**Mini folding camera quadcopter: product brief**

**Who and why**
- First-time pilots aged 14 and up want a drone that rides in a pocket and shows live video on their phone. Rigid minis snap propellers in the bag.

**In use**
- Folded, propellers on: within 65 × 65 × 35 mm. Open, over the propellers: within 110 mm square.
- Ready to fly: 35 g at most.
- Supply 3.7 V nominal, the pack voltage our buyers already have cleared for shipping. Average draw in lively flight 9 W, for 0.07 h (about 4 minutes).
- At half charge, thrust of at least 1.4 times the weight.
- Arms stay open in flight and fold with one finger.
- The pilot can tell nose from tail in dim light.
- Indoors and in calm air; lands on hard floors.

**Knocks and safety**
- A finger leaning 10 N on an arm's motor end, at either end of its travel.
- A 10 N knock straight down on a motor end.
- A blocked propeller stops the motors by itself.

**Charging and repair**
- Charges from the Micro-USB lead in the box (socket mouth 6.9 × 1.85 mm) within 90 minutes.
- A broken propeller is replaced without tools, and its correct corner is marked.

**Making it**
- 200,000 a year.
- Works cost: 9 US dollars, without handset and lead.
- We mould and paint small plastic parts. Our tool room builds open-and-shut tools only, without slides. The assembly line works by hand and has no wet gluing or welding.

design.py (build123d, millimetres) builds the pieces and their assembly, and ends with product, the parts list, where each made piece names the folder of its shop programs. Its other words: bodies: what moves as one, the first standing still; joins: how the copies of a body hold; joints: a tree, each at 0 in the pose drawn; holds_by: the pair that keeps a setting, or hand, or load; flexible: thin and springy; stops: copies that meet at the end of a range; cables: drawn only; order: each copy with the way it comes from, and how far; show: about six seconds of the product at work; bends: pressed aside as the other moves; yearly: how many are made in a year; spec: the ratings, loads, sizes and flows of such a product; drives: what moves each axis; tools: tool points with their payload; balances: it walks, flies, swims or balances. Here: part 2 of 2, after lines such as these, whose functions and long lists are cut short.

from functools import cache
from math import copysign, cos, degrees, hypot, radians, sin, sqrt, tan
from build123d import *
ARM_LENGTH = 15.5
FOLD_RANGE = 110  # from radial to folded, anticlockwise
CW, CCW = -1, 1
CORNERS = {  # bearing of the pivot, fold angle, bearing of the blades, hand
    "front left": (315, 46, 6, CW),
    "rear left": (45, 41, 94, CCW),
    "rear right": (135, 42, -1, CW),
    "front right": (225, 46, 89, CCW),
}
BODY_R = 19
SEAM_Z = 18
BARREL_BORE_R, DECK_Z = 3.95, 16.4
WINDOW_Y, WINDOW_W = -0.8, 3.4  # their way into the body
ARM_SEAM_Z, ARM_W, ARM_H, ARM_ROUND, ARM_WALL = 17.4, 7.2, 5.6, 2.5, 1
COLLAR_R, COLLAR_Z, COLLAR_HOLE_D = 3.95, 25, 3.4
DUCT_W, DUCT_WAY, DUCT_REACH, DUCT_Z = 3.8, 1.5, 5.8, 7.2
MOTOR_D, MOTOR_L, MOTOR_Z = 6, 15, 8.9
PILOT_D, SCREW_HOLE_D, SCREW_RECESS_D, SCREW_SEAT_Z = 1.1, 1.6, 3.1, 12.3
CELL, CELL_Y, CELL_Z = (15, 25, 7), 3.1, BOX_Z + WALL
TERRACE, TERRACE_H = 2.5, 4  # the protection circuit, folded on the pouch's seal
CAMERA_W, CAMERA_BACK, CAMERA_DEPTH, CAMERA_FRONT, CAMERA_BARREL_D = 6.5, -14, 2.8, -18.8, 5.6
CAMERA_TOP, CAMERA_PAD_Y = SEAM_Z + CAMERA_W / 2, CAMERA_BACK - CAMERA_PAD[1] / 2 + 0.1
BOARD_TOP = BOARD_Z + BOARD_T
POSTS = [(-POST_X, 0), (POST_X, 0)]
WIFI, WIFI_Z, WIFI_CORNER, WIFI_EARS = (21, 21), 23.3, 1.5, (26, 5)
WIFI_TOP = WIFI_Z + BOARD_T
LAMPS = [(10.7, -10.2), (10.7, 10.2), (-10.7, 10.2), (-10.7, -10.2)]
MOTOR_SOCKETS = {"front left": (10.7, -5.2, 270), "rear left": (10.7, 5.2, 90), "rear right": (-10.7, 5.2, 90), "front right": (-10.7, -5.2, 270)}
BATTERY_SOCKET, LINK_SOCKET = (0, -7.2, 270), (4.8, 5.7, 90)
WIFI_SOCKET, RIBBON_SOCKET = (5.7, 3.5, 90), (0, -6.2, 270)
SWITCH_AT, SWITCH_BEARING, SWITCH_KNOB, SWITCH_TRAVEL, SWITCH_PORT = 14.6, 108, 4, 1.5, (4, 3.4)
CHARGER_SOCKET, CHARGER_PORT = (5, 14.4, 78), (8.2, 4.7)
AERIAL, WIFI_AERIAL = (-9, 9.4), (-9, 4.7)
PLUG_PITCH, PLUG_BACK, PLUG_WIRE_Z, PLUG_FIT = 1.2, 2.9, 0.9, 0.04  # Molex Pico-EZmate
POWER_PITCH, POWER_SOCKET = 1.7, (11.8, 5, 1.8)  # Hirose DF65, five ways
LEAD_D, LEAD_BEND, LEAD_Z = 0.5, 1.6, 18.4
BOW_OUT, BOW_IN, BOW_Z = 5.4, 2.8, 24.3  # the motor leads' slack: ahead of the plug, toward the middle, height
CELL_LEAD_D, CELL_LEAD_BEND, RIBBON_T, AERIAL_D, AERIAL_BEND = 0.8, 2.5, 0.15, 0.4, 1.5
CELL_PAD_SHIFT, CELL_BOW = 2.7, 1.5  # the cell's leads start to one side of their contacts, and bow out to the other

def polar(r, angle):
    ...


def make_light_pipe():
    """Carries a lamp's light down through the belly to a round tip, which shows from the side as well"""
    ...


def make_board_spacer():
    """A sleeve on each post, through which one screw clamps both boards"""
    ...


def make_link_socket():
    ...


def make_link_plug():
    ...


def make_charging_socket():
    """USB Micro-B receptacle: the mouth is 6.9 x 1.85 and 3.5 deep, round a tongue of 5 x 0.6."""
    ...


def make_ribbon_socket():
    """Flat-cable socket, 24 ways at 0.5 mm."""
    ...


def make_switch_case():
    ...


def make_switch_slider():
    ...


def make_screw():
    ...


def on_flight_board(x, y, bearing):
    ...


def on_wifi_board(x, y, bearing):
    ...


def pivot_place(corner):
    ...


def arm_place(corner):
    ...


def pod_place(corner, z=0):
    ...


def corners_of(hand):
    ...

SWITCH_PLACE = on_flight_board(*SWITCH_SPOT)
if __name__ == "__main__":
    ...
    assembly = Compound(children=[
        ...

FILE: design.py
        on_wifi_board(*WIFI_SOCKET) * make_link_socket(),  # Link socket-2
        on_flight_board(*LINK_SOCKET) * make_link_plug(),  # Link plug-1
        on_wifi_board(*WIFI_SOCKET) * make_link_plug(),  # Link plug-2
        on_wifi_board(*RIBBON_SOCKET) * make_ribbon_socket(),  # Ribbon socket-1
        on_flight_board(*CHARGER_SOCKET) * make_charging_socket(),  # Charging socket-1
        SWITCH_PLACE * make_switch_case(),  # Switch case-1
        SWITCH_PLACE * Pos(-SWITCH_TRAVEL / 2, 0, 0) * make_switch_slider(),  # Switch slider-1
        *[pivot_place(c) * Pos(0, 0, SCREW_SEAT_Z) * Rot(180, 0, 0) * make_screw() for c in CORNERS],  # Shell screw
        *[Pos(x, y, BOARD_TOP) * make_board_spacer() for x, y in POSTS],  # Board spacer
        *[Pos(x, y, WIFI_TOP) * make_screw() for x, y in POSTS],  # Board screw
        *[Pos(x, y, 0) * make_light_pipe() for x, y in LAMPS],  # Light pipe
    ])


def copies(name, numbers=(1, 2, 3, 4)):
    return [f"{name}-{n}" for n in numbers]


def at(place, x=0, y=0, z=0):
    return [round(v, 3) for v in (place * Pos(x, y, z)).position]


def way(place, x=0, y=0, z=0):
    return [round(b - a, 3) for a, b in zip(at(place), at(place, x, y, z))]


NUMBERS = {c: n for n, c in enumerate(CORNERS, 1)}
PROPELLERS = dict(zip(CORNERS, ("Front propeller CW-1", "Rear propeller CCW-1", "Rear propeller CW-1", "Front propeller CCW-1")))
HANDS = {CW: ("CW", "red", "blue"), CCW: ("CCW", "white", "black")}  # name, colours of the plus and the minus lead
STATORS, ROTORS = ({c: f"{name} motor {part}-{n}" for hand, (name, *_) in HANDS.items() for n, c in enumerate(corners_of(hand), 1)} for part in ("stator", "rotor"))
CW_MOTOR = "coreless brushed motor 0615 clockwise, 3.7 V 1.1 A, 65000 rpm, 1.5 ohm, shaft 0.8, with leads"
CCW_MOTOR = CW_MOTOR.replace("clockwise", "anticlockwise")
SWITCH = "slide switch MSK-12C02, 12 V 50 mA, knob 4 mm"
CAMERA = "camera module OV3660 with JPEG output, 6.5 mm, 2.8 V, with 24-way ribbon"


def arms(fold):
    return {f"fold {c}": fold - angle for c, (_, angle, _, _) in CORNERS.items()}


def rotors(cw_turns, ccw_turns):
    return {f"rotor {c}": 360 * (ccw_turns if hand == CCW else -cw_turns) for c, (_, _, _, hand) in CORNERS.items()}


def lead(d, colour, bend, *corners, arm=None):
    """A wire that lies along the corners and is bent round each; outside the body it moves with the arm."""
    path = Wire(FilletPolyline(*[tuple(c) for c in corners], radius=bend).edges())
    points = [(path @ t, path % t) for t in sorted(path.param_at_point(v) for v in path.vertices())]
    return {"d": d, "finish": f"{colour} plastic",
            "through": [[arm if hypot(p.X, p.Y) > BODY_R else "body", [round(v, 3) for v in p], [round(v, 3) for v in toward]] for p, toward in points]}


def plug_way(place, pole, out=0):
    """A point on the line of a plug's wire, counted in pitches from its middle; pin 1 is on the minus side."""
    return at(place, pole * PLUG_PITCH, -PLUG_BACK - out, PLUG_WIRE_Z)


def motor_lead(corner, pole, colour):
    """From the motor's cap up the duct and along the arm, round the pin's sleeve in a wide curl that tightens as the arm opens,
    in through the window, and over a slack bow under the dome to its plug."""
    arm, pivot, plug_place = arm_place(corner), pivot_place(corner), on_flight_board(*MOTOR_SOCKETS[corner])
    side, duct_x, cap_z = pole * (LEAD_D + 0.1), ARM_LENGTH - DUCT_REACH + 1.5, MOTOR_Z - 0.35
    curl = [at(arm, *polar(BARREL_BORE_R - 0.2, angle), LEAD_Z + side) for angle in (25, 70, 105)]
    bow_x, bow_y, _ = plug_way(plug_place, pole, BOW_OUT)
    return lead(LEAD_D, colour, LEAD_BEND, at(arm, ARM_LENGTH - 2, side, cap_z), at(arm, duct_x, side, cap_z), at(arm, duct_x - 0.3, side, LEAD_Z),
                at(arm, 5.6, 0.9 + side / 2, LEAD_Z + side), *curl, at(pivot, -5.7, WINDOW_Y + 2 * side, LEAD_Z + 0.2 + side / 3), (bow_x - copysign(BOW_IN, bow_x), bow_y, BOW_Z),
                plug_way(plug_place, pole, 0.7), plug_way(plug_place, pole), arm=f"arm {corner}")


def cell_lead(pole, colour):
    """Aslant along the cell's protection circuit and up through the notch in the board's nose, with the slack to lift its plug over the socket."""
    x, y, z = at(on_flight_board(*BATTERY_SOCKET), pole * POWER_PITCH, -POWER_SOCKET[1] / 2, 1)
    front, low = y - CELL_LEAD_BEND - 0.1, CELL_Z + TERRACE_H + CELL_LEAD_D / 2
    start = (x - CELL_PAD_SHIFT, CELL_Y - CELL[1] / 2 - CELL_LEAD_D / 2, low)
    return lead(CELL_LEAD_D, colour, CELL_LEAD_BEND, start, (x + CELL_BOW, front, low), (x, front, z), (x, y, z))


def link_lead(pole, colour):
    """In a U round the WiFi board's rear edge."""
    start, end = plug_way(on_flight_board(*LINK_SOCKET), pole), plug_way(on_wifi_board(*WIFI_SOCKET), pole)
    y = WIFI[1] / 2 + 0.7
    return lead(LEAD_D, colour, LEAD_BEND, start, (start[0], y, start[2]), (end[0], y, end[2]), end)


def camera_ribbon():
    end, y = at(on_wifi_board(*RIBBON_SOCKET), 0, -1.6, 0.9), CAMERA_BACK + RIBBON_T
    return lead(RIBBON_T, "orange", 0.8, (0, y, SEAM_Z + 0.8), (0, y, CAMERA_TOP - 1), (0, y + 2.4, CAMERA_TOP + 1.3), (0, y, end[2] - 0.8), (0, y + 0.8, end[2] + 1.2),
                (0, end[1] - 3, end[2]), end)


product = {
    "name": "Mini folding camera quadcopter",
    "yearly": 200000,
    "pieces": {
        "Lower shell": {"folder": "lower_shell", "material": "ABS", "finish": "#b4b4b2 paint"},
        "Upper shell": {"folder": "upper_shell", "material": "ABS", "finish": "#b4b4b2 paint"},
        "Arm top": {"folder": "arm_top", "material": "ABS", "finish": "#b4b4b2 paint"},
        "Arm bottom": {"folder": "arm_bottom", "material": "ABS", "finish": "#b4b4b2 paint"},
        "Pivot pin": {"folder": "pivot_pin", "material": "acetal (POM)", "finish": "#3c3c3c plastic"},
        "Detent spring": {"folder": "detent_spring", "material": "acetal (POM)", "finish": "white plastic", "flexible": True},
        "Foot": {"folder": "foot", "material": "TPE", "finish": "#303030 plastic"},
        "Front propeller CW": {"folder": "propeller_cw", "material": "PP", "finish": "#3a3b3d plastic"},
        "Front propeller CCW": {"folder": "propeller_ccw", "material": "PP", "finish": "#3a3b3d plastic"},
        "Rear propeller CW": {"folder": "propeller_cw", "material": "PP", "finish": "#a5a3a1 plastic"},
        "Rear propeller CCW": {"folder": "propeller_ccw", "material": "PP", "finish": "#a5a3a1 plastic"},
        "Light pipe": {"folder": "light_pipe", "material": "PC", "finish": "clear"},
        "Board spacer": {"folder": "board_spacer", "material": "PA6", "finish": "white plastic"},
        "Battery pad": {"folder": "battery_pad", "material": "foam", "finish": "black foam"},
        "Camera pad": {"folder": "camera_pad", "material": "foam", "finish": "black foam"},
        "Flight board": {"folder": "flight_board", "material": "FR4", "finish": "green plastic"},
        "WiFi board": {"folder": "wifi_board", "material": "FR4", "finish": "green plastic"},
        "CW motor stator": {"bought": CW_MOTOR, "material": "steel", "finish": "chrome", "grams": 1.4},
        "CW motor rotor": {"bought": CW_MOTOR, "material": "copper", "finish": "copper", "grams": 0.3},
        "CCW motor stator": {"bought": CCW_MOTOR, "material": "steel", "finish": "chrome", "grams": 1.4},
        "CCW motor rotor": {"bought": CCW_MOTOR, "material": "copper", "finish": "copper", "grams": 0.3},
        "Battery": {"bought": "lithium polymer cell 701525, 3.7 V 220 mAh 40C, with 10 A protection circuit, 10 k thermistor and leads", "finish": "aluminium", "grams": 5.8},
        "Camera": {"bought": CAMERA, "finish": "black plastic", "grams": 0.3},
        "Lens": {"bought": CAMERA, "finish": "#20242c plastic", "material": "acrylic", "grams": 0.01},
        "Motor socket": {"bought": "socket Molex Pico-EZmate 78171-0002, 2 ways, 2.5 A", "finish": "ivory plastic", "grams": 0.04},
        "Motor plug": {"bought": "plug Molex Pico-EZmate 78172-0002, 2 ways, 2.5 A", "finish": "black plastic", "grams": 0.03},
        "Battery socket": {"bought": "socket Hirose DF65-5P-1.7V, 5 ways, 4 A each", "finish": "black plastic", "grams": 0.09},
        "Battery plug": {"bought": "plug Hirose DF65-5S-1.7C, 5 ways, 4 A each", "finish": "black plastic", "grams": 0.08},
        "Link socket": {"bought": "socket Molex Pico-EZmate 78171-0003, 3 ways, 2 A", "finish": "ivory plastic", "grams": 0.05},
        "Link plug": {"bought": "plug Molex Pico-EZmate 78172-0003, 3 ways, 2 A", "finish": "black plastic", "grams": 0.04},
        "Ribbon socket": {"bought": "flat-cable socket TE 2-1734839-4, 24 ways at 0.5 mm", "finish": "ivory plastic", "grams": 0.2},
        "Charging socket": {"bought": "socket USB Micro-B XKB U254-051T-4BH83-F1S, 1 A", "finish": "steel", "grams": 0.2},
        "Switch case": {"bought": SWITCH, "finish": "steel", "grams": 0.07},
        "Switch slider": {"bought": SWITCH, "finish": "black plastic", "grams": 0.01},
        "Shell screw": {"bought": "TAPPING 1.4x5"},
        "Board screw": {"bought": "TAPPING 1.4x5"},
    },
    "bodies": {
        "body": ["Lower shell-1", "Upper shell-1"],
        **{f"arm {c}": [f"Arm top-{n}", f"Arm bottom-{n}", f"Foot-{n}", STATORS[c]] for c, n in NUMBERS.items()},
        **{f"propeller {c}": [ROTORS[c], PROPELLERS[c]] for c in CORNERS},
        "slider": ["Switch slider-1"],
    },
    "joins": [
        *[[f"Arm bottom-{n}", f"Arm top-{n}", "snap"] for n in NUMBERS.values()],
        *[[STATORS[c], f"Arm top-{n}", "press"] for c, n in NUMBERS.items()],
        *[[PROPELLERS[c], ROTORS[c], "press"] for c in CORNERS],
        *[[piece, "Lower shell-1", "press"] for piece in (*copies("Detent spring"), *copies("Pivot pin"), *copies("Light pipe"))],
        # The pads are self-adhesive
        ["Battery pad-1", "Battery-1", "glue"],
        ["Camera pad-1", "Camera-1", "glue"],
        *[[s, "Flight board-1", "solder"] for s in (*copies("Motor socket"), "Battery socket-1", "Link socket-1", "Charging socket-1", "Switch case-1")],
        *[[s, "WiFi board-1", "solder"] for s in ("Link socket-2", "Ribbon socket-1")],
        *[[p, p.replace("plug", "socket"), "press"] for p in (*copies("Motor plug"), "Battery plug-1", "Link plug-1", "Link plug-2")],
    ],
    "joints": [
        *[{"name": f"fold {c}", "type": "hinge", "on": "body", "moves": f"arm {c}", "at": at(pivot_place(c), z=ARM_SEAM_Z), "axis": [0, 0, 1],
           "range": [-CORNERS[c][1], FOLD_RANGE - CORNERS[c][1]], "holds_by": [f"Detent spring-{n}", f"Arm bottom-{n}"]} for c, n in NUMBERS.items()],
        *[{"name": f"rotor {c}", "type": "hinge", "on": f"arm {c}", "moves": f"propeller {c}", "at": at(pod_place(c, MOTOR_Z + MOTOR_L)), "axis": [0, 0, 1]} for c in CORNERS],
        {"name": "power", "type": "slide", "on": "body", "moves": "slider", "at": at(SWITCH_PLACE, z=0.7), "axis": way(SWITCH_PLACE, x=1), "range": [0, SWITCH_TRAVEL],
         "holds_by": ["Switch case-1", "Switch slider-1"]},
    ],
    "stops": [{"joint": f"fold {c}", "at": end - CORNERS[c][1], "between": [f"Arm bottom-{n}", "Lower shell-1"]} for c, n in NUMBERS.items() for end in (0, FOLD_RANGE)],
    "bends": [[f"Detent spring-{n}", f"Arm bottom-{n}"] for n in NUMBERS.values()],
    "drives": [{"joint": f"rotor {c}", "by": [STATORS[c], ROTORS[c]], "rated": 0.0005, "peak": 0.0012, "speed": 153000, "brake": False} for c in CORNERS],
    "tools": [{"on": "Camera-1", "at": [0, CAMERA_FRONT, SEAM_Z], "payload_kg": 0}],
    "balances": True,
    # VBAT 3.7 V, 8 A: the 8.8 A cell, on two 4 A contacts and two AWG 24 wires for each pole; the fifth wire is its thermistor.
    # USB 5 V, 0.28 A: Micro-B socket to the charger, which works only from 0 to 45 C at the cell and lights a red lamp until the cell is full.
    # Motors 1 to 4, 1.1 A each: low-side MOSFETs Q1 to Q4 with flywheel diodes, by two leads through each knuckle. With 0.15 ohm in cell, plug and switch,
    # one stalled motor takes 2.5 A from a full cell and all four 8 A; the controller reads the shunt, and stops the motors when they take more than their throttle explains.
    # 2.8 V, 60 mA: regulator on the flight board, for controller, gyro (I2C), radio (SPI), current amplifier and lamps.
    # 3.3 V, 300 mA: step-up converter to 3.6 V and a regulator on the WiFi board, which hold down to 2.5 V of VSW; the link lead feeds it, and its third wire brings the phone's commands.
    # Camera, 2.8 V and 1.5 V from regulators on the WiFi board: its ribbon brings JPEG frames on eight data lines. Each radio has a quarter-wave wire aerial.
    "cables": [
        *[motor_lead(c, pole, colour) for c, (*_, hand) in CORNERS.items() for pole, colour in zip((-0.5, 0.5), HANDS[hand][1:])],
        *[cell_lead(pole, colour) for pole, colour in enumerate(("red", "red", "white", "black", "black"), -2)],
        *[link_lead(pole, colour) for pole, colour in enumerate(("red", "black", "yellow"), -1)],
        camera_ribbon(),
        lead(AERIAL_D, "white", AERIAL_BEND, (*AERIAL, BOARD_TOP), (*AERIAL, 22.6), (-6, 14, 22.6), (0, 14, 25), (9, 9.5, 26), (12, 2, 26)),
        lead(AERIAL_D, "white", AERIAL_BEND, (*WIFI_AERIAL, WIFI_TOP), (*WIFI_AERIAL, 26.8), (-10.5, -2, 26.8), (-5, -9, 26.8), (7, -8.5, 26.8)),
    ],
    "order": [
        {"put": ["Lower shell-1"]},
        {"put": [*copies("Light pipe"), *copies("Detent spring")], "from": [0, 0, 1], "travel": 15},
        {"put": ["Battery-1"], "from": [0, 0, 1], "travel": 15},
        {"put": ["Battery pad-1"], "from": [0, 0, 1], "travel": 10},
        {"group": "flight board", "steps": [
            {"put": ["Flight board-1"]},
            {"put": [*copies("Motor socket"), "Battery socket-1", "Link socket-1", "Charging socket-1"], "from": [0, 0, 1], "travel": 10},
            {"put": ["Switch case-1", "Switch slider-1"], "from": [0, 0, 1], "travel": 10}]},
        {"put": ["@flight board"], "from": [0, 0, 1], "travel": 10},
        {"put": copies("Board spacer", (1, 2)), "from": [0, 0, 1], "travel": 10},
        # The motor's leads are laid round the sleeve in the open arm bottom, before the arm top shuts them in
        *[step for c, n in NUMBERS.items() for step in (
            {"group": f"arm {c}", "steps": [
                {"put": [f"Arm bottom-{n}"]},
                {"put": [f"Foot-{n}"], "from": [0, 0, 1], "travel": 25},
                {"put": [STATORS[c], ROTORS[c]], "from": [0, 0, 1], "travel": 20},
                {"put": [f"Arm top-{n}"], "from": [0, 0, 1], "travel": 15}]},
            {"put": [f"@arm {c}"], "from": [0, 0, 1], "travel": 25})],
        {"put": [*copies("Motor plug"), "Link plug-1", "Battery plug-1"], "from": [0, 0, 1], "travel": 15},
        {"group": "wifi board", "steps": [
            {"put": ["WiFi board-1"]},
            {"put": ["Link socket-2", "Ribbon socket-1"], "from": [0, 0, 1], "travel": 10}]},
        {"put": ["@wifi board"], "from": [0, 0, 1], "travel": 15},
        {"put": [*copies("Board screw", (1, 2)), "Link plug-2"], "from": [0, 0, 1], "travel": 12},
        # The ribbon is plugged in and locked from above, while the body is still open
        {"put": ["Camera-1", "Lens-1"], "from": [0, 0, 1], "travel": 15},
        {"put": ["Camera pad-1"], "from": [0, 0, 1], "travel": 10},
        {"put": ["Upper shell-1"], "from": [0, 0, 1], "travel": 20},
        {"put": copies("Pivot pin"), "from": [0, 0, 1], "travel": 20},
        {"put": copies("Shell screw"), "from": [0, 0, -1], "travel": 20},
        {"put": list(PROPELLERS.values()), "from": [0, 0, 1], "travel": 10},
    ],
    "show": [
        {"move": arms(0), "seconds": 1},
        {"move": {"power": SWITCH_TRAVEL}, "seconds": 0.3},
        {"move": rotors(6, 6), "seconds": 1.8, "steady": True},
        {"move": rotors(12, 9), "seconds": 1.4, "steady": True},
        {"move": {"power": 0}, "seconds": 0.3},
        {"move": arms(FOLD_RANGE), "seconds": 1.4},
    ],
    # Hover with video lasts five and a half minutes; lively flying takes 9 W and lasts over four. A finger leans on the stops with 10 N at the pod, and a knock brings 10 N on a collar.
    "spec": {"grams": 26, "volts": 3.7, "watts": 9, "run_hours": 0.07,
             "loads": [{"joint": "fold front left", "newtons": 10}, {"on": "Arm top-1", "newtons": 10, "way": [0, 0, -1], "at": at(pod_place("front left", COLLAR_Z))}]},
}
